**Hand-over note: sealed transformer for small network substations**

The customer runs town and village networks and is replacing worn-out units in fenced outdoor substations. They want a sealed, oil-filled distribution transformer that needs no oil care between inspections, and they would take 600 a year.

**Duty**
- 630 kVA, 10 kV to 400 V with neutral, 50 Hz, Dyn11, continuous, from -25 to +40 °C. No fans or pumps.
- Oil rise 60 K at most. Losses at most 1,200 W idle and a further 8,500 W at full load.
- High-voltage side proved with a 75 kV impulse, with at least 120 mm in air from live metal to earth and between phases.
- The low-voltage board bears 20 kA, so a fault there must stay below that. The transformer must survive such a fault for 2 s.
- Voltage adjustable by ±5% in steps of 2.5%, by hand with the supply off, without opening the tank. Each setting must lock.
- Lost oil must show from outside. Overpressure must escape before the tank is permanently bent.

**Site**
- Room for 1,150 x 1,650 mm, and 1,750 mm high on its wheels. At most 2,300 kg filled.
- It is lifted full by crane, then rolled lengthwise or crosswise on an 820 mm gauge (EN 50216-4). Wheels may come loose.
- Bare terminals are accepted, since the fence keeps people out.

**Connections**
- High voltage: EN 50180 bushings, 12 kV 250 A, M12 studs.
- Low voltage: EN 50386 bushings, 1 kV 1,250 A, ending in flat palms with two 14 mm holes 50 mm apart.
- Station earth: M12 bolt. Thermometer: G1/2.

**Price**
The works cost has to stay under EUR 7,500. They compare offers on price first and losses second.

---

## What the brief asks of the oil

The tank holds 472 litres. With the mean oil at 90 °C on a hot day, filled at 20 °C, it swells by 472 x 0.00075 x 70 = 25 litres. At -25 °C it shrinks by 16. A sealed tank must absorb both and also shed 8.6 kW.

The other load cases are:
- a lift at 2,300 kg, where a stiff load may hang on two lugs: 11.3 kN each
- a fault of about 16.5 kA, with a 36 kA first peak
- an internal fault that outruns the relief valve, taken as 0.3 bar.

## Main choices

| Question | Taken | Weighed against it | Why that loses |
|---|---|---|---|
| Where the oil swells | Flexing fins 270 deep | Gas cushion of 100 litres | Reaches (363/293) x 100/75 = 1.65 bar absolute and adds 177 mm of height |
| Depth of side fins | 270 mm | 200 mm | Compliance falls with depth to the fifth power: 4 litres per 0.1 bar, so 0.6 bar when hot |
| Conductor | Aluminium | Copper | Same resistance weighs twice as much, at a far higher price per kilogram |
| Pressing the yokes' middle | Resin-glass bands | Bolts through the yoke | A 20 mm insulated hole in a 190 mm strip raises 1.62 T to 1.81 T |
| Holding the core | Hung from the cover | Standing on the floor | Bushings and leads would have to be joined inside the tank |

## Fins that cool and breathe

There are 66 fins: 25 on each side and 8, only 125 deep, on each end. Their flanks give 28.7 m², so they shed 300 W/m².

The sheet is 1.75 mm S235. Treating a side fin's face as a strip held at root and nose, its mean bulge at 0.1 bar is pL⁴/(60Et³) = 0.72 mm, with E = 231 GPa as for a wide plate. Over 100 faces that is 18 litres. The pressure therefore runs from about -0.09 bar cold to +0.14 bar hot.

At mid-height the oil's own head adds 0.05 bar. Bending stress pL²/(2t²) is then 230 MPa at full load, just under yield. At the foot, where the head is 0.09 bar, it is 276 MPa, so the surface begins to yield there. At the valve's 0.2 bar it is 300 MPa, or 345 at the foot: the surface yields, but the strip's full plastic limit is 1.5 times yield, or 352 MPa. At 0.3 bar it passes that and keeps a small set. Rods 8 mm square tie the fin tips. They lie flat on them for their welds, where round ones would touch only along a line. The fins are flat, since the corrugator can't press dents into them or pinch their ends.

## Core and coils

The stepped core has 28,840 mm² of 0.27 mm grain-oriented sheet. At 10.04 V a turn and 97% fill it runs at 1.62 T.

The low-voltage winding has 23 turns of 500 x 1 foil. The high-voltage winding has 996 turns of 5 x 2.36 strip on the middle tap, and 25 turns per step, or 2.5%. Both run at 1.8 A/mm². At 75 °C the windings lose 4.1 + 2.9 = 7.0 kW; leads and stray flux bring this to an estimated 7.6 kW.

Between the windings lie 11 mm: a 3 mm pressboard barrier with 4 mm of oil on each side. In a fault the foil reaches 33 A/mm² and warms by about 31 K in 2 s.

Channels of 5 mm S355 clamp the yokes, and eight M12 tie rods press the coils. Two bars of one coil, 26 mm apart between centres, repel with 10 kN per metre at 36 kA, so wooden combs hold them.

## One lift for everything live

Core, bushings, tap changer and leads are joined under the cover in the open, then lowered together. Bars 4 mm high stop the cover and squeeze its 5 mm gasket by a fifth. The core's feet stay 5 mm off the floor, pointed pins locate them, and rubber pads share the weight.

At 0.3 bar the cover lifts with 17.8 kN, or 390 N for each of 46 bolts. The low-voltage stems pass through one stainless insert, since a magnetic ring round a single 909 A stem would heat.

## Changing taps without opening the tank

A shaft with two O-rings turns a rotor under the cover. Three sprung rings each bridge two of six contacts, giving five positions 18° apart. A lock screw drops its cone through a hole in the dial and draws the handle onto its tap. The boss is stainless, because rain reaches the seals' seat.

## Gauge, valve and drain

A float in a neck on the cover drops 33 mm as air or gas takes the place of lost oil. Until then a loss only draws the fins in, which the float can't show. So a 100 mm pressure gauge, reading from -1 to +0.6 bar, stands on the cover beside the thermometer pocket. Sealant in its thread lets the dial be turned to face outward. The vent in its case stays open in service, and must shed rain: air shut in at 20 °C would gain 1.013 x 50/293 = 0.17 bar when 50 K warmer, and the gauge would read that much too low. The relief valve has a 26 mm seat: 531 mm² x 0.02 N/mm² = 10.6 N of spring opens it at 0.2 bar. The drain plug empties through its own middle when slackened.

## Materials and processes at 600 a year

This volume pays for a few moulds and a forging die, but not for press tools for large plates.

| Pieces | Material | Process and what it asks |
|---|---|---|
| Finned walls | S235; the side walls need a stronger steel | Folded from coil, ends welded; one fin pitch of 45 |
| Pan, rails | S235 | Laser-cut and bent; rail holes near bends drilled afterwards |
| Cover, yoke clamps | S355 | Laser-cut; clamps bent at 10 mm inside radius |
| Necks, drain body, pressure gauge's boss | S235 | Turned |
| Valve and gauge bodies, collars | Brass C360 | Turned; flats milled on valve body and collars |
| Low-voltage palms | Brass CW617N | Forged with 3° draft, then machined |
| Core | Grain-oriented steel | Sheared and stacked, joints interleaved |
| Windings | Aluminium | Wound and baked |
| Bushings | Porcelain | Turned or pressed, glazed, fired |
| Combs, blocks | Densified wood | Sawn or routed |
| Tap housing, rotor | BMC | Pressed, then drilled |
| Gaskets | Nitrile | Die-cut; the cover's cut in one piece |

Bought in: fasteners, weld studs, O-rings, cable lugs, spring washers and pins, rivets, wheels and the pressure gauge.

## Order of assembly

1. Weld the tank and cover, drill the frame from a jig on the floor pins, leak-test and paint.
2. Stack the lower yoke and limbs, clamp and band them, and lower the coils on.
3. Lace in the top yoke, draw up the tie rods, dry, draw them up again, then clamp and band the top yoke.
4. Weld the star bar, fit the combs, then the cross bars and bridges, join the cover and connect the leads.
5. Dry, lower into the tank and bolt down.
6. Fit both gauges and open the vent in the pressure gauge's case, or the chamber's vacuum would burst it. Fill through the valve's neck in a vacuum chamber, close full at 20 °C, leave the vent open, and test.

## Check against the brief

| Target | Verdict |
|---|---|
| Size | Met: 1,022 x 1,492 mm over the fin rods, of 1,150 x 1,650; 1,569 high on 100 mm wheels, of 1,750; larger ones may add up to 181 |
| Mass 2,300 kg | Met: planned at 1,860; the sum of the pieces is higher, 2,088, and still inside, with 212 left for the wheels and axles that it lacks |
| Ratio and taps | Met: 996/23 = 43.3; five lockable taps, reaching 2 x 25/996 = 5.0% either way. Dyn11 is met too: high-voltage coil A lies between terminals A and B, so low-voltage a leads A by 30° |
| Air clearance 120 mm | Met: 215 between caps, 145 from cap to clamp stud |
| Connections, wheel gauge | Met with bushings drawn to EN 50180 and EN 50386, M12 studs, palms with two 14 mm holes 50 apart, an M12 earth bolt, a G1/2 pocket and a gauge of 820, but missed for the wheels: the pockets take wheels of 100 mm, smaller than EN 50216-4's own. Base rails and wheel plates must stand further apart to take those, which adds some height |
| Lost oil shows | Met in part: the float shows it once air or gas has taken its place; a small loss at first only draws the fins in. The pressure gauge shows that, set against the oil's temperature. A litre moves it by only 0.1/18 = 0.006 bar, as 3 K do, and its own error of 1% of 1.6 bar is worth 0.016 x 18/0.1 = 2.9 litres, so how small a loss it shows is to be tested |
| Load loss 8,500 W | To be tested: 7.6 kW, about 7.8 on the lowest tap |
| Idle loss 1,200 W | To be tested: estimated 1,000 W |
| Oil rise 60 K | To be tested in a heat run |
| Impulse 75 kV | To be tested |
| Fault below 20 kA, borne for 2 s | To be tested: 909 A / 5.5% impedance = 16.5 kA |
| Vent before a set | Missed: the side fins' surface yields before the valve opens, and more at a sudden 0.3 bar. Their walls need steel that yields above 345 x 0.39/0.29 = 464 MPa, folded rounder than the 0.5 mm drawn inside the fins' noses; whether it folds so is to be tried, and the result tested by pressure cycling |
| Lift when full | Pulled upright, a lug sees 11.3 kN/(2 x 12 x 10) = 47 MPa of shear over its hole, where S355 yields at 355/√3 = 205. The pull of slanting slings and the cover's bending are to be worked out before release, then tested |
| Cost EUR 7,500 | Not costed, so not shown: material, bought parts and hours must be priced before release; aluminium windings and fins that replace radiators and an expansion vessel serve it |

Weak spots, of which the wheels' must be mended:
- The tank bears no vacuum, so filling needs a chamber.
- At 2,088 kg each wheel carries 5.1 kN on average, so common 5 kN wheels fall short; order a stronger grade. On uneven ground two may carry it all, so wheels and axles must bear 10.2 kN each. The pockets' 17 mm holes must then grow: over 127 mm a 16 mm axle would reach 10,200 x 127/(4 x 402 mm³) = 806 MPa.

Still open, as the model below has neither; both hold up its release, as do the sums for the lift and the pricing:
- stronger side walls, folded rounder
- wheels, with their axles and pockets.

design.py (build123d, millimetres) builds the pieces and their assembly, and ends with product, the parts list, where each made piece names the folder of its shop programs. Its other words: bodies: what moves as one, the first standing still; joins: how the copies of a body hold; joints: a tree, each at 0 in the pose drawn; after: joints that move first; holds_by: the pair that keeps a setting, or hand, or load; stops: copies that meet at the end of a range; followers: pushed along until they touch; springs: their two ends; order: each copy with the way it comes from, and how far; show: about six seconds of the product at work; comes_out: pulls right out; yearly: how many are made in a year; spec: the ratings, loads, sizes and flows of such a product; tools: tool points with their payload; harnesses: wires and cables with their ends, holds and runs, cut to length; fills: oil, gas, sand, potting or vacuum in a vessel, not drawn. Part 1 of 4:

FILE: design.py
"""Sealed oil-filled distribution transformer, 630 kVA, 10/0.4 kV, Dyn11. The tank lies along y, its LV side toward +x."""

from math import copysign, cos, degrees, radians, sin, sqrt, tan

from build123d import *


# ---- Rating
rated_kva, hv_volts, lv_volts, hertz = 630, 10000, 400, 50
hv_amps, lv_amps = (round(1000 * rated_kva / (sqrt(3) * volts), 1) for volts in (hv_volts, lv_volts))
hv_phase_amps, lv_phase_volts = round(hv_amps / sqrt(3)), round(lv_volts / sqrt(3))
phase_names = "CBA"  # along +y: seen from the HV side, the neutral and A stand on the left

# ---- Base
wheel_gauge = 820
rail_length, rail_height, rail_flange, rail_t = 975, 60, 34, 4
rail_gap = 110
wheel_plate_t, wheel_plate_gap, wheel_plate_bottom, wheel_plate_top = 5, 122, 6, 85
axle_hole, axle_running_z, axle_parked_z = 17, 22, 53
anchor_hole, anchor_inset = 14, 20

# ---- Tank
tank_width, tank_length = 462, 1222  # inside the corrugated walls
pan_t, pan_top = 4, 181
floor_z = rail_height + pan_t
pan_x, pan_y = tank_width / 2 - pan_t, tank_length / 2 - pan_t  # inside
brace_t, ledge_z, ledge_width, ledge_notch = 6, 169, 60, (40, 94)
knee_height, knee_snipe, end_knee_reach, end_knee_x = ledge_z - floor_z, 12, 110, 68
wall_t = 1.75  # the fins take up the oil's swelling, 18 litres for each 0.1 bar
wall_height, wall_rim, wall_z = 940, 7, 177
fin_pitch, fin_gap, fin_nose = 45, 6, wall_t + 0.5
side_fins, side_fin_depth = 25, 270
end_fins, end_fin_depth = 8, 125
fin_t = fin_gap + 2 * wall_t
skin_x, skin_y = tank_width / 2 + wall_t, tank_length / 2 + wall_t
wall_top = wall_z + wall_height
fin_bottom, fin_top = wall_z + wall_rim, wall_top - wall_rim
corner_leg, corner_t, corner_r = 50, 3, 10
corner_path = [(-corner_leg, -corner_t / 2), (-corner_t / 2, -corner_t / 2), (-corner_t / 2, -corner_leg)]
side_wall_length, end_wall_length = 2 * (skin_y - corner_leg), 2 * (skin_x - corner_leg)
gusset_leg, gusset_toe = 36, 6
rod_size, side_rod_inset, end_rod_inset = 8, 4, 6  # square, to lie flat on the fins' noses
frame_leg, frame_flange, frame_t = 56, 40, 5
frame_top = fin_top + frame_leg
lashing_hole, lashing_drop, lashing_r = 20, 35, 15
gasket_t, gasket_stop = 5, 4
earth_lug_y, earth_lug_z, earth_lug_size, earth_lug_t, earth_bolt_out = -556, 107, (44, 38), 5, 27
earth_tag_y, earth_tag_z, earth_tag_d, earth_tag_t = -572, 162, 25, 1.5
plate_size, plate_t, plate_z, holder_t, holder_border = (162, 90), 1, 998, 1.5, 2
rivet_pitch = (152, 78)

# ---- Drain: z runs outward from the pan's face
drain_x, drain_z, drain_hole = 180, 116, 30
drain_d, drain_mouth, plug_head_d, plug_flats, plug_top, plug_bore = 40, 22, 30, 27, 33, 6
plug_head_z = drain_mouth + 0.1  # the head lands before a spanner can crush the rubber
drain_thread, drain_pitch, drain_floor, drain_bottom, drain_bore = 20, 1.5, -10, -14, 10
plug_nose_d, plug_thread_z, plug_bore_floor, plug_cross_hole, plug_cross_z = 15, 3, -4.5, 5, -1.5
plug_neck_d, plug_button_d, plug_button_t = 5, 7, 2
seal_t, seal_fitted = 2.5, 2  # all small flat seals

# ---- Cover
cover_t = 6
cover_under = frame_top + gasket_stop
cover_top = cover_under + cover_t
cover_width, cover_length = 2 * (skin_x + frame_flange), 2 * (skin_y + frame_flange)
bolt_x, bolt_y, bolts_across, bolts_along = 252, 632, 7, 18
bolt_hole = 12  # the frame's are drilled in the welded tank, from a jig that stands on the floor pins
bolt_xs = [bolt_x * (2 * k / (bolts_across - 1) - 1) for k in range(1, bolts_across - 1)]
bolt_ys = [bolt_y * (2 * k / (bolts_along - 1) - 1) for k in range(bolts_along)]
bolt_spots = [(x, y) for x in (bolt_x, -bolt_x) for y in bolt_ys] + [(x, y) for y in (-bolt_y, bolt_y) for x in bolt_xs]
bond_spot = (bolt_xs[1], bolt_y)
lug_x, lug_y, lug_width, lug_height, lug_t, lug_hole, lug_hole_z = 108, 505, 80, 88, 10, 42, 55
insert_size = (104, 530)
neck_d, neck_bore, neck_height = 42.4, 31.4, 84
neck_thread, neck_pitch, neck_thread_length, neck_thread_depth, neck_mouth_d, neck_mouth_depth = 33, 1.5, 16, 20, 36.2, 3
neck_gasket_d, neck_collar_d = 42, 36
gauge_spot, valve_spot, pocket_spot = (0, -575), (176, -549), (198, 580)
pocket_head, pocket_height, pocket_plug_height = 27, 24, 6
pocket_thread, pocket_pitch, pocket_core = 20.955, 1.814, 19.1  # G1/2
pocket_d, pocket_depth, pocket_bore, pocket_floor, pocket_socket_z, pocket_thread_z = 16, 120, 11, -108, 4, 9
pocket_plug_length, plug_slot = 11, (2, 2.5)
pressure_spot, pressure_hole, pressure_boss_d = (0, 575), 10, 34  # the boss is as high as the pocket's head, and has its thread
pressure_stem, pressure_square, pressure_axis, pressure_case_d, pressure_case = 20, 22, 67, 101, (-15.5, 34)  # the case's back and front along y

# ---- HV bushings, EN 50180 12 kV 250 A: z from the cover's top
hv_x, hv_pitch = -165, 255
hv_ys = (-hv_pitch, 0, hv_pitch)
hv_hole, hv_stud_circle, hv_stud_d, hv_stud_length, hv_stud_collar = 74, 123, 10, 50, (13, 4)
foot_gasket_t, foot_gasket_fitted = 6, 5
hv_foot_d, hv_foot_top, hv_body_d, hv_shed_d, hv_shed_zs = 110, 22, 74, 130, (96, 159)
hv_shank_d, hv_bottom, hv_top, hv_bore, hv_shoulder = 70, -66, 191, 26, 165
hv_ring_d, hv_ring_bore, hv_ring_t, cushion_t = 150, 80, 10, 1.5
hv_ring_z = hv_foot_top + cushion_t
hv_spacer_d, hv_spacer_bore, hv_spacer_flat = 18, 14, 5
hv_stem_d, hv_stem_bottom, hv_stem_top = 12, -114, 298
hv_cap_d, hv_cap_rim, hv_cap_height, hv_terminal_z = 40, 6, 12, 218
hv_sleeve_d, hv_sleeve_bottom, hv_collar_d, hv_collar_height, hv_throat_d, hv_seat_d, hv_seal_cord, hv_stem_threads = 20, -72, 24, 12, 14, 23, 5, (44, 99)
hv_collar_flats, hv_socket_flats, hv_collar_pad = 17, 18.5, (18, 21, 4)
hv_collar_z = hv_shoulder - cushion_t - hv_collar_height
braze_gap, cap_play = 0.1, 0.5  # on the diameter
seal_sink = 0.4  # a stem seal's middle lies this share of its cord under the cap

# ---- LV bushings, EN 50386 1 kV 1250 A: z from the cover's top
lv_x, lv_pitch = 165, 140
lv_ys = [lv_pitch * (k - 1.5) for k in range(4)]  # c, b, a, n
lv_hole, lv_spigot_d, lv_bore, lv_foot_d, lv_top, lv_bottom = 56, 53, 33, 90, 77, -40
lv_stem_d, lv_stem_pitch, lv_stem_bottom, lv_stem_top = 30, 2, -96, 250
lv_cap_d, lv_cap_rim, lv_cap_neck_d, lv_cap_height = 76, 9, 48, 24
lv_seat_d, lv_seal_cord, lv_stem_threads = 44, 6, (30, 158)
lv_collar_d, lv_collar_height, lv_collar_flats, lv_flats_height = 60, 19, 50, 8
lv_slot, lv_slot_depth = 52, 7
flag_z, flag_height, flag_width, flag_t, flag_palm_t, flag_palm_z, flag_boss, flag_boss_height, flag_draft = 199, 166, 63, 14, 12, 80, 40, 76, 3
flag_hole, flag_hole_x, flag_hole_zs, flag_bolt_x, flag_bolt_zs = 14, (flag_width - flag_boss) / 2, (98, 148), 32, (15, 54)
flag_slit, flag_saw_d, flag_saw_x, flag_saw_z = 2.5, 100, 56, 53
flag_thread_depth, flag_hole_depth = 56, 64

# ---- Level gauge and relief valve: z from the neck's top
gauge_d, gauge_flange_top, gauge_body_top, gauge_thread, gauge_top, gauge_rim_d = 46, 11, 20, 40, 73, 50
sight_d, sight_flange_d, sight_wall = 32, 37, 2.5
gauge_nut_bottom, gauge_nut_lip, sight_top = gauge_flange_top + 2, 6, gauge_body_top + seal_fitted + sight_wall
gauge_nut_d, gauge_nut_flats = 45, 46
indicator_d, indicator_height = 22, 12
float_d, float_height, float_parting, float_travel, float_rod_d, float_rod_grip = 28, 50, -10, 33, 4, 10
oil_way_r, gauge_ways, gauge_way_d, valve_ways, valve_way_d, guide_play, glue_gap = 9.5, 2, 5, 6, 6, 0.2, 0.1
valve_flange_d, valve_flats, valve_flange_top, valve_web_top, valve_seat_z, valve_bore, valve_lift = 52, 50, 8, 12, 20, 26, 5
valve_lip, valve_lip_dent, valve_shoulder_z, vent_flats = 0.3, 0.05, 18, 42
hood_d, hood_bottom, hood_top = 58, 10, 45
hood_wall, hood_ribs, hood_rib_t, hood_thread, hood_thread_top = 2.5, 6, 1.5, 52, 20
poppet_d, poppet_t, poppet_boss_d, poppet_face, poppet_top = 34, 3, 10, valve_seat_z - valve_lip_dent + seal_t, hood_top - hood_wall - valve_lift
poppet_thread, poppet_spigot, poppet_tap_depth, poppet_drill_depth, poppet_stem_bottom, poppet_stem_thread = 4, 7, 8.5, 11, -35, 16
valve_stem_d, valve_spring_d, valve_spring_wire, valve_spring_coils, valve_spring_free, valve_spring_fitted = 6, 9, 0.8, 10, 40, 26
relief_bar = 0.2
surge_bar = 0.3  # of an internal fault that outruns the valve: the fins bear it, and keep a set of 0.4 mm, or 4 litres

# ---- Core and clamps
limb_pitch, window_height = 390, 560
limb_ys = (-limb_pitch, 0, limb_pitch)
core_steps = ((190, 62), (175, 96), (155, 126), (130, 152), (100, 172), (60, 190))  # strip width, stack
core_size, core_sheet, core_lap = core_steps[0][0], 0.27, 10
foot_size, foot_t, foot_thread, foot_pad_t = (400, 80), 12, 10, 4
floor_pin_x, floor_pin_d, floor_pin_land, floor_pin_tip, floor_pin_height, floor_pin_bevel = 176, 20, 20, 2, 38, 3
floor_pin_spigot, floor_pin_hole, foot_pin_hole = (10, 3), 10.2, 24
foot_ys = (-wheel_gauge / 2, wheel_gauge / 2)
floor_pin_spots = [(side * floor_pin_x, y) for side in (1, -1) for y in foot_ys]
foot_z = floor_z + 5  # clear of the floor: the cover's stops alone set the active part's height
floor_pad_size, floor_pad_x = (40, 35, 19.5), 132  # squeezed by 2.5, the eight pads carry 10 kN; they follow a tank that is 2 deeper or shallower
floor_pad_ys = [y + side * (rail_gap + rail_flange) / 2 for y in foot_ys for side in (-1, 1)]
lower_yoke_z = foot_z + foot_t + foot_pad_t + core_size / 2
upper_yoke_z = lower_yoke_z + core_size + window_height
clamp_length, clamp_height, clamp_flange, clamp_t, clamp_r, clamp_pad_t = 1190, 170, 55, 5, 10, 2
clamp_x, flange_hole_x = core_size / 2 + clamp_pad_t, 130
lower_clamp_z = foot_z + foot_t + clamp_height / 2
upper_clamp_z = upper_yoke_z + lower_yoke_z - lower_clamp_z
lower_shelf, upper_shelf, clamp_top = lower_clamp_z + clamp_height / 2, upper_clamp_z - clamp_height / 2, upper_clamp_z + clamp_height / 2
clamp_path = [(x, side * (clamp_height - clamp_t) / 2) for x, side in ((clamp_flange, -1), (clamp_t / 2, -1), (clamp_t / 2, 1), (clamp_flange, 1))]
clamp_pad_size, clamp_pad_ys = (100, 240), (-330, 0, 330)
sleeve_play = 8  # lengthwise: over twice a stack's tolerance and its shrinkage on drying, so that no clamp lands on a sleeve
stud_sleeve_d, stud_sleeve_bore, stud_sleeve_length, yoke_stud_length = 20, 12.3, 2 * clamp_x - sleeve_play, 250
yoke_stud_spots = [(side * (limb_pitch + (core_size + stud_sleeve_d) / 2), z) for side in (-1, 1) for z in (-35, 35)]  # each is drawn up to 5 kN
band_ys, band_width, band_t, band_rest_d, band_rest_length = (-150, 150), 25, 3, 8, 30  # each band is wound on to 14 kN
band_rest_x, band_rest_z = clamp_x + clamp_flange - band_rest_d / 2, (clamp_height + band_rest_d) / 2 - clamp_t
inner_tie_y, outer_tie_y, tie_length = limb_pitch / 2, 565, 660  # each rod is drawn up to 6 kN
tie_ys = (-outer_tie_y, -inner_tie_y, inner_tie_y, outer_tie_y)
rib_offset, rib_width, rib_snipe, rib_play = 24, 48, clamp_r, 0.5
rib_ys = [side * y for side in (-1, 1) for y in (band_ys[1], outer_tie_y - rib_offset, outer_tie_y + rib_offset)]
hanger_ys, hanger_d, hanger_length, hanger_boss_d, hanger_boss_height = (-520, 520), 16, 175, 32, 25
strap_width, strap_t = 30, 2
core_strap_x, core_strap_y, core_strap_t, core_strap_r, core_strap_tuck = core_steps[-2][1] / 2, -240, 0.5, 1, 40
core_strap_drop = clamp_top - upper_yoke_z - core_steps[-1][0] / 2 + core_strap_tuck
core_strap_path = [(core_strap_x + core_strap_t / 2, -core_strap_drop), (core_strap_x + core_strap_t / 2, core_strap_t / 2), (flange_hole_x + strap_width / 2, core_strap_t / 2)]

# ---- Coils
coil_height, edge_strip, end_ring_t, duct = 520, 10, 25, 4
coil_z = (lower_shelf + upper_shelf - coil_height) / 2
former_r, lv_inner_r, lv_duct_r, lv_outer_r, hv_inner_r, hv_duct_r, hv_outer_r = 101, 103, 117, 134, 145, 161, 189
lv_turns, lv_foil, hv_turns, hv_strip, turns_per_tap = 23, (coil_height - 2 * edge_strip, 1), 1046, (5, 2.36), 25
bar_width, bar_t, bar_r = 60, 8, 12
# Toward +x the turns bulge over the lead bars: the LV's inner group over one, its outer group likewise but without the duct, all the rest over both
flank_angle, lv_bulges, hv_bulge = 42, (bar_t, bar_t - duct), 2 * bar_t - duct
lv_crossover, hv_crossover = 96, 70
stick_width, stick_step, flank_stick, nose_stick_y = 6, 15, 35, 25
stick_angles = range(45, 316, stick_step)
hv_height = coil_height - 2 * end_ring_t
block_width, block_spread = 40, 33
block_angles = (block_spread, 180 - block_spread, 180 + block_spread, -block_spread)
end_ring_hole, end_ring_gap = 18, 124
wedge_t, wedge_width = 4, 40
phase_barrier_size, phase_barrier_t = (230, window_height - 2), limb_pitch - 2 * (hv_outer_r + duct)

# ---- LV bars and HV lead supports
link_t, link_foil, link_r, link_bow_x, link_bow_z, lap_bolt_pitch = 6, 0.2, 8, 208, 1070, 40
lap_spots = [(side * lap_bolt_pitch / sqrt(8), -side * lap_bolt_pitch / sqrt(8)) for side in (-1, 1)]  # on the lap's diagonal
start_root_x, start_turn_z, start_riser_x = lv_inner_r, 847, 168  # x: a bar's face toward the core
finish_root_x, finish_turn_z, finish_riser_x = lv_outer_r + lv_bulges[1], 831, 194
star_z, lap_z = 920, 990
bimetal_plies = (("aluminium", 0.7), ("copper", 0.3))
bimetal_t = sum(t for _, t in bimetal_plies)
cross_bar_tail = 15  # past the middle of the bridge that braces it
bar_cleat_size, bar_cleat_x, bar_cleat_slot = (104, 106), 165, bar_t + 0.8
lead_x, line_lead_y, bundle_hole, lead_hole = -178, 55, 21, 8
start_lead_r, tap_lead_r, finish_lead_r = hv_inner_r + 2, hv_duct_r + duct + 2, hv_outer_r - 2
cleat_t, cleat_size, cleat_x, cleat_bolt_pitch = 20, (90, 150), -158, 86
bridge_ends, bridge_ys, bridge_t, bridge_height, bridge_fork, bridge_fork_x = (-200, 216), (-320, -120, 120), cleat_t, 50, 40, 180
bridge_hole_z, bridge_bundle_xs, bridge_lead_x = 32, (70, -10), -85

# ---- Tap changer: z from the cover's top, +x along the pointer
tap_spot, tap_step, tap_positions = (0, 295), 18, 5
tap_swing = tap_step * (tap_positions - 1) / 2
tap_boss_d, tap_boss_height, tap_spigot_d, tap_shaft_d, tap_tang_d = 40, 14, 25, 14, 12
tap_seal_cord, tap_seals, tap_seal_seat, thrust_ring_d, thrust_ring_bore = 2.5, 2, 6, 19, tap_shaft_d + 0.2
dial_d, dial_t, index_r, index_hole, tick_r, tick_size = 100, 2, 34, 6, 44, (8, 0.15, 0.3)
dial_screw, dial_screw_hole, dial_screw_pitch, dial_tap_depth, dial_drill_depth = 5, 5.3, 29, 8, 11
dial_top = tap_boss_height + dial_t
handle_t, handle_bottom, handle_sill, handle_window, handle_top, handle_pin_z = 20, 21, 37, (92, 24), 72, 29
lock_thread, lock_pitch, lock_drop, lock_cone, lock_point_d, lock_thread_z = 8, 1.25, 8, 4, 1.5, handle_bottom - 2
lock_tip = dial_top - lock_drop
knob_d, knob_bore, knob_height, knob_pin_d, cross_pin_d = 16, 6, 10, 2, 4
housing_roof, housing_shelf, housing_bottom, housing_d, housing_stud_r, housing_stud_hole = -12, -50, -58, 156, 32, 8
tap_collar_d, tap_collar_t, tap_end_play = 20, 3, 0.5
tap_collar_top = -tap_boss_height - tap_end_play
cup_d, cup_floor, cup_floor_t, cup_hole, drift_hole = 36, tap_collar_top - tap_collar_t - tap_end_play, 4, 15, 10
phase_rib_t, phase_rib_r, phase_rib_reach = 4, 60, 22
contact_circle_r, contact_d, contact_length, contact_thread, contact_stud_length, contact_hole = 66, 12, 20, 6, 19, 6.1
contact_tail, tap_lug_z = 13, housing_bottom - contact_length
phase_angles = (120, 0, 240)  # C, B, A
contact_angles = [a + tap_step * (k - tap_positions / 2) for a in phase_angles for k in range(tap_positions + 1)]
rotor_d, rotor_hub_d, rotor_floor, rotor_room, rotor_pin_z, tap_shaft_bottom = 116, 30, -75, 12.4, -33, -48
rotor_top, rotor_bottom = cup_floor - cup_floor_t - 2, rotor_floor - 5
rotor_cap_t, pillar_r, pillar_d, pilot_d, pilot_depth, post_r, post_size = 3, 40, 10, 2.5, 12, 43, (10, 12)
cheek_r, cheek_size, cheek_play = 44, (12, 5), 2  # a ring seats itself on both its contacts with the rotor 2.5 degrees off either way
ring_d, ring_wall, ring_height, plunger_d, plunger_length, plunger_head_d, plunger_head = 34, 2.5, 12, 5, 23, 9, 3
contact_spring_d, contact_spring_wire, contact_spring_coils, contact_spring_free = 8, 1, 5, 17
ring_z = rotor_floor + rotor_room / 2
ring_r = contact_circle_r * cos(radians(tap_step / 2)) - sqrt(((ring_d + contact_d) / 2) ** 2 - (contact_circle_r * sin(radians(tap_step / 2))) ** 2)
plunger_r = ring_r + ring_d / 2 - ring_wall - plunger_head

# ---- Standard parts, by thread
coarse_pitch = {4: 0.7, 5: 0.8, 6: 1, 8: 1.25, 10: 1.5, 12: 1.75, 16: 2}
across_flats = {5: 8, 6: 10, 8: 13, 10: 16, 12: 18, 16: 24, 30: 46}
head_height = {5: 3.5, 8: 5.3, 10: 6.4, 12: 7.5}
nut_height = {6: 5.2, 8: 6.8, 10: 8.4, 12: 10.8, 16: 14.8, 30: 25.6}
thin_nut_height = {12: 6, 16: 8, 30: 15}
insert_nut_height = {6: 7, 8: 9.2, 10: 11.4}
washer_bore = {6: 6.4, 8: 8.4, 10: 10.5, 12: 13, 16: 17, 30: 31}
washer_d = {6: 12, 8: 16, 10: 20, 12: 24, 16: 30, 30: 56}
washer_t = {6: 1.6, 8: 1.6, 10: 2, 12: 2.5, 16: 3, 30: 4}
clearance = {8: 9, 10: 11, 12: 13.5, 16: 17.5, 30: 31}
spring_washer_t = 2.2  # M10
cable_lug_t, cable_lug_axis, cable_lug_barrel = 2, 4, (7, 4.5, 13)
cable_lug_eye = {6: 12, 12: 20}
cable_lug_length = {6: 22, 12: 28}
lap_washer_d, lap_washer_t = 30, 6  # DIN 7349 M12
conical_washer = (29, 13, 3, 3.5)  # DIN 6796 M12: outside, bore, thickness, and height at 20 kN, which is 3.95 when free
disc_spring = (63, 31, 3.5, 3.85)  # DIN 2093 A 63, likewise at 15 kN; 4.9 when free
spring_pin_chamfer = {2: 0.45, 4: 0.75}
BLIND_RIVET_D = 3  # body diameter
BLIND_RIVET_GRIP = plate_t + holder_t
BLIND_RIVET_HEAD = 6.3  # head diameter
BLIND_RIVET_RIM = 0.45  # thickness of the head's rim, over the sheet
BLIND_RIVET_CROWN = 1.3  # height of the head over the sheet
BLIND_RIVET_SINK = 0.0  # depth of the 120 degree countersink, 0 for a dome head
BLIND_RIVET_BULB = 4.3  # diameter of the set blind end
BLIND_RIVET_MANDREL = 2  # mandrel diameter
WELD_STUD_M = 6  # thread, major diameter
WELD_STUD_PITCH = 1  # thread pitch
WELD_STUD_L = 16  # length from the sheet, flange included
WELD_STUD_FLANGE = 7.5  # flange diameter
WELD_STUD_H = 1  # flange thickness, 0.7 to 1.4

# ---- Middle lines (x, z) of the LV bars and links
link_top = cover_top + lv_bottom - lv_collar_height
start_bar_path, finish_bar_path = ([(x + bar_t / 2, z - coil_z) for x, z in ((root, coil_z + edge_strip), (root, turn), (riser, turn), (riser, top))] for root, turn, riser, top in (
    (start_root_x, start_turn_z, start_riser_x, star_z + bar_width / 2 - 10), (finish_root_x, finish_turn_z, finish_riser_x, lap_z + bar_width / 2)))
phase_link_path, neutral_link_path = ([(x, z - bar_width / 2), (x, lap_z + bar_width / 2 + 10), (link_bow_x, link_bow_z), (link_bow_x, link_top - link_t / 2), (lv_x - bar_width / 2, link_top - link_t / 2)]
                                      for x, z in ((finish_riser_x - bimetal_t - link_t / 2, lap_z), (start_riser_x + bimetal_t + link_t / 2, star_z)))

UP = (Align.CENTER, Align.CENTER, Align.MIN)
DOWN = (Align.CENTER, Align.CENTER, Align.MAX)


# ======== Sketches and shapes that many pieces share


def outline(corners, plane=Plane.XZ):
    """A closed outline through (u, v) corners; a third number rounds that corner."""
    with BuildSketch(plane) as sketch:
        with BuildLine():
            Polyline(*[c[:2] for c in corners], close=True)
        make_face()
        for u, v, radius in (c for c in corners if len(c) == 3):
            fillet(sketch.vertices().sort_by_distance((u, v, 0))[0], radius)
    return sketch.sketch


def bent_section(path, t, radius, plane=Plane.XZ):
    """The edge view of sheet t thick, bent along a middle line with this inner radius."""
    points = [Vector(p) for p in path]
    ways = [(b - a).normalized() for a, b in zip(points, points[1:])]
    sides = {1: [], -1: []}
    for point, before, after in zip(points, ways[:1] + ways, ways + ways[-1:]):
        mitre = Vector(0, 0, 1).cross(before + after) / (1 + before.dot(after))
        turn = before.cross(after).Z
        for side, corners in sides.items():
            corner = point + mitre * side * t / 2
            corners.append((corner.X, corner.Y, radius + t * (turn * side < 0)) if turn else (corner.X, corner.Y))
    return outline(sides[-1] + sides[1][::-1], plane)


def relief_width(pitch):
    return round(4 * pitch) / 2


def outside_thread(d, pitch, tip, shoulder):
    """Corners (r, z) of a thread from its chamfered tip to the relief at its shoulder."""
    depth, way = round(0.75 * pitch, 1), copysign(1, shoulder - tip)
    relief = shoulder - way * relief_width(pitch)
    return [(d / 2 - depth, tip), (d / 2, tip + way * depth), (d / 2, relief), (d / 2 - depth, relief), (d / 2 - depth, shoulder)]


def drill_point(d):
    """How far the tip of a 118 degree drill leads its full diameter."""
    return d / 2 / tan(radians(59))


def ring(outside, bore, height):
    with BuildPart() as part:
        Cylinder(outside / 2, height, align=UP)
        Hole(bore / 2)
    return part.part


def bar(length, width, height):
    with BuildPart() as part:
        Box(length, width, height, align=UP)
    return part.part


def rod(d, length, edge=0.6):
    with BuildPart() as part:
        Cylinder(d / 2, length, align=UP)
        chamfer(part.edges().filter_by(GeomType.CIRCLE), edge)
    return part.part


# ======== Base and tank


def make_base_rail():
    back, top = rail_t / 2, rail_height - rail_t / 2
    with BuildPart() as rail:
        extrude(bent_section([(rail_flange, back), (back, back), (back, top), (rail_flange, top)], rail_t, rail_t, Plane.YZ), rail_length / 2, both=True)
        with Locations(Plane.XZ), Locations((0, axle_running_z)), GridLocations(wheel_gauge, 0, 2, 1):
            Hole(axle_hole / 2)
        with Locations((0, anchor_inset)), GridLocations(wheel_gauge, 0, 2, 1):
            Hole(anchor_hole / 2)
    return rail.part


def make_wheel_plate():
    with BuildPart() as plate:
        with BuildSketch(Plane.YZ):
            with Locations((0, wheel_plate_bottom)):
                Rectangle(rail_gap, wheel_plate_top - wheel_plate_bottom, align=(Align.CENTER, Align.MIN))
            with Locations((0, axle_running_z), (0, axle_parked_z)):
                Circle(axle_hole / 2, mode=Mode.SUBTRACT)
        extrude(amount=wheel_plate_t / 2, both=True)
    return plate.part


def make_pan():
    side, top = (tank_width - pan_t) / 2, pan_top - rail_height
    with BuildPart() as pan:
        extrude(bent_section([(-side, top), (-side, pan_t / 2), (side, pan_t / 2), (side, top)], pan_t, pan_t), pan_y, both=True)
        with Locations(*floor_pin_spots):
            Hole(floor_pin_hole / 2)
    return pan.part


def make_pan_end():
    side, top = tank_width / 2, pan_top - rail_height
    with BuildPart() as end:
        extrude(outline([(-side, 0, pan_t), (side, 0, pan_t), (side, top), (-side, top)]), pan_t / 2, both=True)
    return end.part


def make_drain_end():
    with BuildPart() as end:
        add(make_pan_end())
        with Locations(Plane.XZ), Locations((drain_x, drain_z - rail_height)):
            Hole(drain_hole / 2)
    return end.part


def make_pan_ledge():
    """Keeps the pan's rim straight against the thrust of the fins' lower ends. The core's feet pass through its notches"""
    with BuildPart() as ledge:
        with BuildSketch():
            Rectangle(ledge_width, 2 * pan_y, align=(Align.MAX, Align.CENTER))
            with Locations(*[(-ledge_width, y) for y in foot_ys]):
                RectangleRounded(2 * ledge_notch[0], ledge_notch[1], 10, mode=Mode.SUBTRACT)
        extrude(amount=brace_t)
    return ledge.part


def knee(*free_edge):
    """A plate in the corner of the pan's floor. Its heel is cut off, so that the oil drains past it."""
    with BuildPart() as plate:
        extrude(outline([(-knee_snipe, 0), (0, knee_snipe), (0, knee_height), *free_edge]), brace_t / 2, both=True)
    return plate.part


def make_side_knee():
    """Leads the ledge's load down into a base rail"""
    return knee((-ledge_width, knee_height), (-ledge_width, 0))


def make_end_knee():
    """Props an end of the pan, between the yoke clamps"""
    return knee((-knee_snipe, knee_height), (-end_knee_reach, knee_snipe), (-end_knee_reach, 0))


def fin_slab(across, depth, bottom, nose):
    """Stands out along y, with flat faces and a round nose, which takes the rods."""
    with BuildPart() as slab:
        with Locations((0, depth / 2, bottom)):
            Box(across, depth, wall_height - 2 * bottom, align=UP)
        fillet(slab.edges().filter_by(Axis.Z).group_by(Axis.Y)[-1], nose)
    return slab.part


def fin_hollow(depth):
    return fin_slab(fin_gap, depth, wall_rim + wall_t, fin_nose - wall_t)


def fin(depth):
    """One hollow fold, open toward -y."""
    with BuildPart() as fold:
        add(fin_slab(fin_t, wall_t + depth, wall_rim, fin_nose))
        add(fin_hollow(depth), mode=Mode.SUBTRACT)
    return fold.part


def corrugated_wall(length, count, depth):
    hollow, fold = fin_hollow(depth), fin(depth)
    with BuildPart() as wall:
        Box(length, wall_t, wall_height, align=(Align.CENTER, Align.MIN, Align.MIN))
        with GridLocations(fin_pitch, 0, count, 1):
            add(hollow, mode=Mode.SUBTRACT)
            add(fold)
    return wall.part


def make_side_wall():
    return corrugated_wall(side_wall_length, side_fins, side_fin_depth)


def make_end_wall():
    return corrugated_wall(end_wall_length, end_fins, end_fin_depth)


def make_corner_post():
    """The tank's round corner. It stands on the pan's rim, with a flush seam to each wall."""
    with BuildPart() as post:
        extrude(bent_section(corner_path, corner_t, corner_r), (wall_top - pan_top) / 2, both=True)
    return post.part


def make_frame_gusset():
    """Shuts the frame's square corner over the round post"""
    with BuildPart() as gusset:
        extrude(outline([(0, 0), (-gusset_leg, 0), (-gusset_leg, -gusset_toe), (-gusset_toe, -gusset_leg), (0, -gusset_leg)], Plane.XY), frame_t)
    return gusset.part


def fin_rod(count):
    with BuildPart() as tie:
        with BuildSketch(Plane.YZ):
            Rectangle(rod_size, rod_size)
        extrude(amount=((count - 1) * fin_pitch + fin_t) / 2, both=True)
    return tie.part


def make_side_rod():
    return fin_rod(side_fins)


def make_end_rod():
    return fin_rod(end_fins)


def frame_angle(length, holes):
    with BuildPart() as angle:
        extrude(outline([(0, 0), (0, -frame_leg), (frame_t, -frame_leg), (frame_t, -frame_t), (frame_flange, -frame_t), (frame_flange, 0)], Plane.YZ), length / 2, both=True)
        with Locations(*[(along, bolt_x - skin_x) for along in holes]):
            Hole(bolt_hole / 2)
    return angle.part


def make_side_frame():
    with BuildPart() as frame:
        add(frame_angle(cover_length, bolt_ys))
        fillet(frame.edges().filter_by(Axis.Y).group_by(Axis.Z)[0], lashing_r)
        with Locations(Plane.XZ), Locations((0, -lashing_drop)), GridLocations(2 * bolt_y, 0, 2, 1):
            Hole(lashing_hole / 2)  # the leg runs past the corners as lashing ears
    return frame.part


def make_end_frame():
    return frame_angle(2 * skin_x, bolt_xs)


def make_side_stop():
    return bar(2 * (skin_y + gasket_stop), gasket_stop, gasket_stop)


def make_end_stop():
    return bar(2 * skin_x, gasket_stop, gasket_stop)


def make_floor_pin():
    """Its point finds a core foot's hole wherever the ledge's notch lets the foot through. Its spigot places it in the floor, and an oil-tight weld lies in the bevel"""
    r, spigot, low = floor_pin_d / 2, floor_pin_spigot[0] / 2, -floor_pin_spigot[1]
    with BuildPart() as pin:
        revolve(outline([(0, low), (spigot, low, 0.5), (spigot, 0), (r - floor_pin_bevel, 0), (r, floor_pin_bevel), (r, floor_pin_land),
                         (floor_pin_tip / 2, floor_pin_height), (0, floor_pin_height)]), Axis.Z)
    return pin.part


def make_earth_lug():
    out, half = earth_lug_size[0], earth_lug_size[1] / 2
    with BuildPart() as lug:
        extrude(outline([(0, -half), (out, -half, 4), (out, half, 4), (0, half)], Plane.XY), earth_lug_t)
        with Locations((earth_bolt_out, 0)):
            Hole(washer_bore[12] / 2)  # lug M12
    return lug.part


def make_earth_tag():
    with BuildPart() as tag:
        Cylinder(earth_tag_d / 2, earth_tag_t, align=UP)
    return tag.part


def riveted_plate(border, t):
    with BuildPart() as plate:
        with BuildSketch():
            RectangleRounded(plate_size[0] + 2 * border, plate_size[1] + 2 * border, 2)
            with GridLocations(*rivet_pitch, 2, 2):
                Circle(3.1 / 2, mode=Mode.SUBTRACT)
        extrude(amount=t)
    return plate.part


def make_plate_holder():
    return riveted_plate(holder_border, holder_t)


def make_rating_plate():
    return riveted_plate(0, plate_t)


def make_drain_body():
    r, spigot, thread, inlet = drain_d / 2, drain_hole / 2 - 0.2, drain_thread / 2, drain_bore / 2
    core = thread - drain_pitch / 2
    with BuildPart() as body:
        revolve(outline([(inlet, drain_bottom), (spigot - 1, drain_bottom), (spigot, drain_bottom + 1), (spigot, 0), (r, 0), (r, drain_mouth, 3), (thread, drain_mouth),
                         (thread, 0), (core, 0), (core, drain_floor), (inlet, drain_floor)]), Axis.Z)
    return body.part


def make_drain_seat():
    """Buttoned on the plug's nose like a tap washer, so that it lifts with it"""
    return ring(plug_nose_d, plug_neck_d, seal_t)


def make_drain_plug():
    """Slackened, it lets the oil round its nose, in by the cross hole and out through the middle."""
    face, nose, head, bore = drain_floor + seal_fitted, plug_nose_d / 2, plug_head_d / 2, plug_bore / 2
    neck, button, catch, tip = plug_neck_d / 2, plug_button_d / 2, face - seal_t, face - seal_t - plug_button_t
    with BuildPart() as plug:
        revolve(outline([(0, tip), (neck, tip), (button, tip + 1.5), (button, catch), (neck, catch), (neck, face),
                         (nose, face, 0.5), (nose, plug_thread_z), *outside_thread(drain_thread, drain_pitch, plug_thread_z, plug_head_z),
                         (head, plug_head_z), (head, plug_top, 2), (bore, plug_top), (bore, plug_bore_floor), (0, plug_bore_floor - drill_point(plug_bore))]), Axis.Z)
        with Locations(Plane.YZ), Locations((0, plug_cross_z)):
            Hole(plug_cross_hole / 2)
        with Locations((0, 0, plug_head_z)), GridLocations(plug_flats + head, 0, 2, 1):
            Box(head, plug_head_d, plug_top - plug_head_z, align=UP, mode=Mode.SUBTRACT)
    return plug.part


# ======== Cover


def make_cover_gasket():
    with BuildPart() as gasket:
        with BuildSketch():
            RectangleRounded(cover_width - 2, cover_length - 2, 4)
            RectangleRounded(2 * (skin_x + gasket_stop) + 6, 2 * (skin_y + gasket_stop) + 6, 3, mode=Mode.SUBTRACT)
            with Locations(*bolt_spots):
                Circle(clearance[10] / 2, mode=Mode.SUBTRACT)
        extrude(amount=gasket_t)
    return gasket.part


def make_cover():
    with BuildPart() as cover:
        with BuildSketch():
            RectangleRounded(cover_width, cover_length, 4)
            with Locations(*bolt_spots):
                Circle(bolt_hole / 2, mode=Mode.SUBTRACT)
            with Locations(*[(hv_x, y) for y in hv_ys]):
                Circle(hv_hole / 2, mode=Mode.SUBTRACT)  # tank hole 24/250
            with Locations((lv_x, 0)):
                SlotOverall(insert_size[1], insert_size[0], rotation=90, mode=Mode.SUBTRACT)
            for spot, d in ((gauge_spot, neck_bore), (valve_spot, neck_bore), (pocket_spot, pocket_d + 0.4), (pressure_spot, pressure_hole), (tap_spot, tap_spigot_d + 0.4)):
                with Locations(spot):
                    Circle(d / 2, mode=Mode.SUBTRACT)
        extrude(amount=cover_t)
    return cover.part


def make_cover_insert():
    """Non-magnetic, so that no steel ring closes round one LV stem."""
    with BuildPart() as insert:
        with BuildSketch():
            SlotOverall(insert_size[1] - 0.2, insert_size[0] - 0.2, rotation=90)
            with Locations(*[(0, y) for y in lv_ys]):
                Circle(lv_hole / 2, mode=Mode.SUBTRACT)  # tank hole 1/1250
        extrude(amount=cover_t)
    return insert.part


def make_lifting_lug():
    half = lug_width / 2
    with BuildPart() as lug:
        extrude(outline([(-half, 0), (half, 0), (half, lug_height, 32), (-half, lug_height, 32)], Plane.YZ), lug_t / 2, both=True)
        with Locations(Plane.YZ), Locations((0, lug_hole_z)):
            Hole(lug_hole / 2)
    return lug.part


def make_neck():
    r, mouth, thread, bore = neck_d / 2, neck_mouth_d / 2, neck_thread / 2, neck_bore / 2
    start, end = neck_height - neck_mouth_depth, neck_height - neck_thread_depth
    with BuildPart() as neck:
        revolve(outline([(bore, 0), (r, 0), (r, neck_height), (mouth, neck_height), (mouth, start), (thread, start), (thread, end), (bore, end)]), Axis.Z)
    return neck.part


def make_thermometer_pocket():
    tube, head, thread, core, bore = pocket_d / 2, pocket_head / 2, pocket_thread / 2, pocket_core / 2, pocket_bore / 2
    with BuildPart() as pocket:
        revolve(outline([(0, -pocket_depth), (tube, -pocket_depth, 2), (tube, 0), (head, 0), (head, pocket_height, 0.5), (thread, pocket_height), (thread, pocket_thread_z),
                         (core, pocket_thread_z), (core, pocket_socket_z), (bore, pocket_socket_z), (bore, pocket_floor), (0, pocket_floor - drill_point(pocket_bore))]), Axis.Z)
    return pocket.part


def make_pocket_plug():
    head = pocket_head / 2
    with BuildPart() as plug:
        revolve(outline([(0, -pocket_plug_length), *outside_thread(pocket_thread, pocket_pitch, -pocket_plug_length, 0), (head, 0), (head, pocket_plug_height, 1), (0, pocket_plug_height)]), Axis.Z)
        with Locations((0, 0, pocket_plug_height)):
            Box(pocket_head, *plug_slot, align=DOWN, mode=Mode.SUBTRACT)
    return plug.part


def make_pressure_boss():
    return ring(pressure_boss_d, pocket_thread, pocket_height)


def make_pressure_gauge():
    """Its dial faces +y, outward over the cover's end."""
    back, front = pressure_case
    with BuildPart() as gauge_body:
        revolve(outline([(0, -pressure_stem), *outside_thread(pocket_thread, pocket_pitch, -pressure_stem, 0), (0, 0)]), Axis.Z)
        Box(pressure_square, pressure_square, pressure_axis, align=UP)
        with Locations((0, (back + front) / 2, pressure_axis)):
            Cylinder(pressure_case_d / 2, front - back, rotation=(90, 0, 0))
    return gauge_body.part


def make_hanger_boss():
    return ring(hanger_boss_d, hanger_d, hanger_boss_height)


def make_bonding_strap():
    """Wraps the cover's edge under one bolt and its nut"""
    edge, low = cover_length / 2 - bolt_y + 4, frame_top - frame_t - cover_top - strap_t / 2
    with BuildPart() as strap:
        extrude(bent_section([(-12, strap_t / 2), (edge, strap_t / 2), (edge, low), (-12, low)], strap_t, strap_t, Plane.YZ), strap_width / 2, both=True)
        Hole(clearance[10] / 2)
    return strap.part


# ======== Bushings


def make_hv_porcelain():
    """The cone in its mouth wedges the seal onto the stem as the cap is drawn down. Two flats at the end of its bore key the stem's collar."""
    body, shed, foot, shank, bore = hv_body_d / 2, hv_shed_d / 2, hv_foot_d / 2, hv_shank_d / 2, hv_bore / 2
    (low, high), mouth, seat, throat = hv_shed_zs, hv_top - cushion_t, hv_seat_d / 2, hv_throat_d / 2
    with BuildPart() as porcelain:
        revolve(outline([
            (bore, hv_bottom), (shank, hv_bottom, 8), (shank, foot_gasket_fitted), (foot, foot_gasket_fitted, 2), (foot, hv_foot_top, 2), (body, hv_foot_top, 2),
            (body, low - 8, 5), (shed, low - 5, 3.5), (shed, low + 3, 4), (body, low + 16, 10),
            (body, high - 8, 5), (shed, high - 5, 3.5), (shed, high + 3, 4), (30, high + 17, 20), (19, hv_top - 5, 5), (19, mouth, 1),
            (seat, mouth), (throat, mouth - seat + throat), (throat, hv_shoulder), (bore, hv_shoulder)]), Axis.Z)
        with Locations((0, 0, hv_shoulder)), GridLocations(hv_socket_flats + throat, 0, 2, 1):
            Box(throat, hv_bore, hv_collar_height, align=DOWN)
    return porcelain.part


def make_hv_gasket():
    return ring(hv_foot_d - 4, hv_shank_d, foot_gasket_t)


def half_ring(outside, t, gap):
    with BuildPart() as half:
        add(ring(outside, hv_ring_bore, t))
        split(bisect_by=Plane.YZ.offset(gap / 2))
    return half.part


def make_hv_cushion():
    return half_ring(hv_foot_d, cushion_t, gap=0)


def make_hv_clamp():
    """The halves part through two studs and share their washers. Each is so pressed at three places round its seat, and can't tip"""
    with BuildPart() as clamp:
        add(half_ring(hv_ring_d, hv_ring_t, gap=1))
        with PolarLocations(hv_stud_circle / 2, 3, -90, 270):
            Hole(clearance[10] / 2)
    return clamp.part


def make_hv_spacer():
    """The clamp lands on it once the gasket is squeezed by a sixth, and it takes the rest of the nut's 20 Nm. Its open side clears the foot"""
    with BuildPart() as spacer:
        add(ring(hv_spacer_d, hv_spacer_bore, hv_ring_z))
        split(bisect_by=Plane.YZ.offset(-hv_spacer_flat))
    return spacer.part


def make_hv_stem():
    return rod(hv_stem_d, hv_stem_top - hv_stem_bottom, 1)  # stud M12 at both ends


def make_hv_collar():
    with BuildPart() as collar:
        add(ring(hv_collar_d, hv_stem_d + braze_gap, hv_collar_height))
        Box(hv_collar_flats, 2 * hv_collar_d, hv_collar_height, align=UP, mode=Mode.INTERSECT)
    return collar.part


def make_hv_collar_pad():
    with BuildPart() as pad:
        with BuildSketch():
            RectangleRounded(*hv_collar_pad)
            Circle((hv_stem_d + cap_play) / 2, mode=Mode.SUBTRACT)
        extrude(amount=cushion_t)
    return pad.part


def make_hv_sleeve():
    """Paper bonded on the stem. Oil rises round it and drives the air out when the bushing is bled"""
    return ring(hv_sleeve_d, hv_stem_d + glue_gap, hv_collar_z - hv_sleeve_bottom)


def make_hv_cap_pad():
    return ring(36, hv_seat_d + 2, cushion_t)


def make_hv_cap():
    r, bore = hv_cap_d / 2, (hv_stem_d + cap_play) / 2
    with BuildPart() as cap:
        revolve(outline([(bore, 0), (r, 0), (r, hv_cap_rim, 2), (across_flats[hv_stem_d] / 2 + 2, hv_cap_height), (bore, hv_cap_height)]), Axis.Z)
    return cap.part


def make_lv_porcelain():
    bore, spigot, foot, mouth, seat = lv_bore / 2, lv_spigot_d / 2, lv_foot_d / 2, lv_top - cushion_t, lv_seat_d / 2
    with BuildPart() as porcelain:
        revolve(outline([
            (bore, -22), (spigot, -22, 2), (spigot, foot_gasket_fitted), (foot, foot_gasket_fitted, 3), (foot, 27, 15), (38, 45, 2.5), (foot - 1, 48, 2.5), (foot - 1, 55, 4),
            (33, 68, 8), (33, mouth, 2), (seat, mouth), (bore, mouth - seat + bore)]), Axis.Z)
    return porcelain.part


def make_lv_inner_porcelain():
    """The slot across its end keys the stem's collar"""
    bore, socket, foot, seat, top = lv_bore / 2, lv_hole / 2, lv_foot_d / 2, lv_bottom + cushion_t, -cover_t - cushion_t
    low, cheek = seat - lv_slot_depth, lv_slot / 2
    with BuildPart() as porcelain:
        revolve(outline([(bore, low), (38, low, 4), (foot, -24, 6), (foot, top, 2), (socket, top), (socket, -25, 1.5), (bore, -25)]), Axis.Z)
        extrude(outline([(-cheek, low), (cheek, low), (cheek, seat, 1), (-cheek, seat, 1)]), foot, both=True, mode=Mode.SUBTRACT)
    return porcelain.part


def make_lv_gasket():
    return ring(lv_foot_d - 2, lv_spigot_d, foot_gasket_t)


def make_lv_cushion():
    return ring(lv_foot_d - 2, lv_hole - 2, cushion_t)


def make_lv_cap_pad():
    return ring(62, lv_stem_d + 2 * lv_seal_cord, cushion_t)  # centred by the stem's seal


def make_lv_washer_pad():
    return ring(lv_collar_flats, washer_bore[30], cushion_t)


def make_lv_cap():
    r, neck, bore = lv_cap_d / 2, lv_cap_neck_d / 2, (lv_stem_d + cap_play) / 2
    with BuildPart() as cap:
        revolve(outline([(bore, 0), (r, 0, 1), (r, lv_cap_rim, 3), (neck, lv_cap_rim + (r - neck) * tan(radians(30)), 3), (neck, lv_cap_height), (bore, lv_cap_height)]), Axis.Z)
    return cap.part


def make_lv_stem():
    return rod(lv_stem_d, lv_stem_top - lv_stem_bottom, 1.5)


def make_lv_collar():
    """Brazed on the stem. Its top bears the cap nut's 12 kN (70 Nm), and the disc springs press the link on its underside: the current passes no thread in the tank"""
    with BuildPart() as collar:
        add(ring(lv_collar_d, lv_stem_d + braze_gap, lv_collar_height))
        with Locations((0, 0, lv_collar_height)), GridLocations(lv_collar_flats + lv_collar_d, 0, 2, 1):
            Box(lv_collar_d, lv_collar_d, lv_flats_height, align=DOWN, mode=Mode.SUBTRACT)
    return collar.part


def flag_forging():
    """Palm and boss, drafted both ways from the parting at y = 0."""
    with BuildPart() as boss:
        with BuildSketch(Plane.XZ):
            Rectangle(flag_boss, flag_boss_height, align=(Align.CENTER, Align.MIN))
        extrude(amount=flag_boss / 2, taper=flag_draft)
        fillet(boss.edges().filter_by(Axis.Z).group_by(Axis.Y)[0], 11)
    with BuildPart() as forging:
        with BuildSketch(Plane.XZ), Locations((flag_hole_x, 0)):
            Rectangle(flag_width, flag_height, align=(Align.CENTER, Align.MIN))
        extrude(amount=flag_t / 2, taper=flag_draft)
        add(boss.part)
        palm = forging.faces().filter_by(Plane.XZ).sort_by(Axis.Y)[1]
        fillet(palm.edges().sort_by_distance((flag_boss / 2, -flag_t / 2, flag_boss_height))[:2], 2)
        mirror(about=Plane.XZ)
    return forging.part


def make_flag():
    """After DIN 43675: screwed on the stem and pinched by two bolts across the slit."""
    with BuildPart() as flag:
        add(flag_forging())
        with Locations((flag_hole_x, 0, flag_palm_z)), GridLocations(0, flag_palm_t + flag_t, 1, 2):
            Box(flag_width, flag_t, flag_height, align=UP, mode=Mode.SUBTRACT)  # contact faces
        Hole(lv_stem_d / 2, flag_thread_depth)
        Hole((lv_stem_d - lv_stem_pitch) / 2, flag_hole_depth)
        with BuildSketch(Plane.XZ), Locations((flag_saw_x, 0)):
            SlotCenterToCenter(2 * flag_saw_z, flag_saw_d, rotation=90)
        extrude(amount=flag_slit / 2, both=True, mode=Mode.SUBTRACT)
        with Locations(Plane.XZ):
            with Locations(*[(flag_hole_x, z) for z in flag_hole_zs]):
                Hole(flag_hole / 2)
            with Locations(*[(flag_bolt_x, z) for z in flag_bolt_zs]):
                Hole(clearance[10] / 2)
    return flag.part




def make_neck_gasket():
    return ring(neck_gasket_d, neck_collar_d, seal_t)


def neck_spigot():
    """Corners (r, z) of a fitting's thread and its collar, which centres the gasket and lands in the neck's mouth once that is squeezed by a fifth"""
    return [*outside_thread(neck_thread, neck_pitch, -neck_thread_length, -neck_mouth_depth), (neck_collar_d / 2, -neck_mouth_depth), (neck_collar_d / 2, seal_fitted)]


def make_gauge_body():
    low, flange = -neck_thread_length, gauge_d / 2
    with BuildPart() as body:
        revolve(outline([(0, low), *neck_spigot(), (flange, seal_fitted), (flange, gauge_flange_top, 1),
                         *outside_thread(gauge_thread, neck_pitch, gauge_body_top, gauge_flange_top)[::-1], (0, gauge_body_top)]), Axis.Z)
        Hole((float_rod_d + guide_play) / 2)
        with PolarLocations(oil_way_r, gauge_ways):
            Hole(gauge_way_d / 2)  # oil ways, which also take a pin spanner
    return body.part


def make_sight_gasket():
    return ring(sight_flange_d, sight_d - 2 * sight_wall, seal_t)


def make_sight_cap():
    r, top, lean = sight_d / 2, gauge_top - gauge_body_top - seal_fitted, 0.8
    with BuildPart() as cap:
        revolve(outline([(r - sight_wall, 0), (sight_flange_d / 2, 0), (sight_flange_d / 2, sight_wall), (r, sight_wall), (r - lean, top, 3), (0, top),
                         (0, top - sight_wall), (r - lean - sight_wall, top - sight_wall, 1)]), Axis.Z)
    return cap.part


def make_gauge_nut():
    r, rim, thread, bore = gauge_nut_d / 2, gauge_rim_d / 2, gauge_thread / 2, sight_d / 2 + 0.5
    top, relief = sight_top + gauge_nut_lip, sight_top - relief_width(neck_pitch)
    with BuildPart() as nut:
        revolve(outline([(thread, gauge_nut_bottom), (r, gauge_nut_bottom, 1), (r, sight_top - rim + r), (rim, sight_top), (rim, top, 2), (bore, top), (bore, sight_top),
                         (thread + 0.25, sight_top), (thread + 0.25, relief), (thread, relief)]), Axis.Z)
        Box(2 * gauge_rim_d, gauge_nut_flats, top, align=UP, mode=Mode.INTERSECT)  # spanner flats
    return nut.part


def make_float():
    r, hole = float_d / 2, (float_rod_d + glue_gap) / 2
    with BuildPart() as body:
        revolve(outline([(0, -float_height), (r - 1, -float_height, 4), (r, float_parting), (r - 0.2, -3, 3), (6, 0), (hole, 0), (hole, -2 * float_rod_grip), (0, -2 * float_rod_grip)]), Axis.Z)
    return body.part


def make_float_rod():
    return rod(float_rod_d, neck_thread_length + gauge_body_top + float_travel + 3 * float_rod_grip, 0.3)


def make_indicator():
    return ring(indicator_d, float_rod_d + glue_gap, indicator_height)

def valve_turning():
    """The seat is a narrow lip, which the spring presses into the poppet's rubber."""
    low, flange, bore = -neck_thread_length, valve_flange_d / 2, valve_bore / 2
    with BuildPart() as body:
        revolve(outline([(0, seal_fitted), (bore, seal_fitted), (bore, low), *neck_spigot(), (flange, seal_fitted), (flange, valve_flange_top),
                         *outside_thread(hood_thread, neck_pitch, valve_shoulder_z, valve_flange_top)[::-1], (bore + valve_lip + valve_seat_z - valve_shoulder_z, valve_shoulder_z),
                         (bore + valve_lip, valve_seat_z), (bore, valve_seat_z), (bore, valve_web_top), (0, valve_web_top)]), Axis.Z)
        Hole((valve_stem_d + guide_play) / 2)
    return body.part


def make_valve_body():
    flange = valve_flange_d / 2
    with BuildPart() as body:
        add(valve_turning())
        with PolarLocations(oil_way_r, valve_ways):
            Hole(valve_way_d / 2)
        for across, z in ((valve_flats, seal_fitted), (vent_flats, valve_flange_top)):  # for the spanner, and for the way out of the hood
            with Locations((0, 0, z)), GridLocations(across + flange, 0, 2, 1):
                Box(flange, valve_flange_d, valve_seat_z, align=UP, mode=Mode.SUBTRACT)
    return body.part


def make_poppet():
    r, boss, back = poppet_d / 2, poppet_boss_d / 2, poppet_face + poppet_t
    core, thread_end, floor = (poppet_thread - coarse_pitch[poppet_thread]) / 2, poppet_face + poppet_tap_depth, poppet_face + poppet_drill_depth
    with BuildPart() as poppet:
        revolve(outline([(poppet_thread / 2, poppet_face), (r, poppet_face), (r, back, 1), (boss, back, 2), (boss, poppet_top, 1), (0, poppet_top),
                         (0, floor + drill_point(2 * core)), (core, floor), (core, thread_end), (poppet_thread / 2, thread_end)]), Axis.Z)
    return poppet.part


def make_poppet_stem():
    """Screws into the poppet up to its shoulder, with threadlocker; the nut on its lower end sets the opening pressure"""
    r, low, top = valve_stem_d / 2, poppet_stem_bottom, poppet_face + poppet_spigot
    with BuildPart() as stem:
        revolve(outline([(0, top), *outside_thread(poppet_thread, coarse_pitch[poppet_thread], top, poppet_face), (r, poppet_face), (r, low + 0.8), (r - 0.8, low), (0, low)]), Axis.Z)
    return stem.part


def make_poppet_seal():
    return ring(32, valve_stem_d, seal_t)


def make_valve_spring():
    return ring(valve_spring_d, valve_spring_d - 2 * valve_spring_wire, valve_spring_fitted)  # 10.6 N: with the poppet's weight, it opens at 0.2 bar


def make_valve_hood():
    """Screwed on until its ribs meet the valve's shoulder. What the valve lets out leaves downward, past the flats in the thread."""
    r, lean, roof, thread = hood_d / 2, 0.6, hood_top - hood_wall, hood_thread / 2
    bore, toe = thread - neck_pitch / 2, vent_flats / 2 - 1
    with BuildPart() as rib:
        extrude(outline([(toe, valve_shoulder_z), (toe + 3, valve_shoulder_z), (toe + 3.5, hood_thread_top + 2), (thread, hood_thread_top + 2), (thread, roof), (toe - 0.5, roof)]),
                hood_rib_t, both=True)
        extrude(outline([(side * (hood_rib_t + grow) / 2, z) for side, grow, z in ((-1, -0.3, hood_bottom), (1, -0.3, hood_bottom), (1, 0.3, roof), (-1, 0.3, roof))], Plane.YZ),
                r, mode=Mode.INTERSECT)
    with BuildPart() as hood:
        revolve(outline([(thread, hood_bottom), (r, hood_bottom), (r - lean, hood_top, 3.5), (0, hood_top), (0, roof), (bore - lean / 2, roof, 1),
                         (bore, hood_thread_top), (thread, hood_thread_top)]), Axis.Z)
        with PolarLocations(0, hood_ribs, 180 / hood_ribs):
            add(rib.part)
        fillet(hood.edges(Select.NEW) + hood.edges().filter_by(GeomType.LINE).filter_by_position(Axis.Z, roof - 0.1, roof + 0.1), 0.7)
    return hood.part


# ======== Core and clamps


def lapped_stack(span, strip):
    """Packets of mitred strips with cropped tips. Their middle line spans (y, z), and strip(half width, shift) gives their corners.
    The mitres shift to and fro, so that limbs and yokes interleave: drawn so from packet to packet instead of every two sheets"""
    with BuildPart() as stack:
        for k, ((width, outer), (_, inner)) in enumerate(zip(core_steps, ((0, 0), *core_steps))):
            with BuildSketch(Plane.YZ.offset(inner / 2)):
                add(outline(strip(width / 2, (-1) ** (k + 1) * core_lap / 2), Plane.XY))
                Rectangle(span[0] + width, span[1] + width, mode=Mode.INTERSECT)
            extrude(amount=(outer - inner) / 2)
        mirror(about=Plane.YZ)
    return stack.part


def make_yoke():
    return lapped_stack((2 * limb_pitch, 0), lambda h, s: [(s - limb_pitch - h, -h), (limb_pitch + h - s, -h), (limb_pitch - h - s, h), (h + s, h), (0, -s), (-h - s, h), (s - limb_pitch + h, h)])
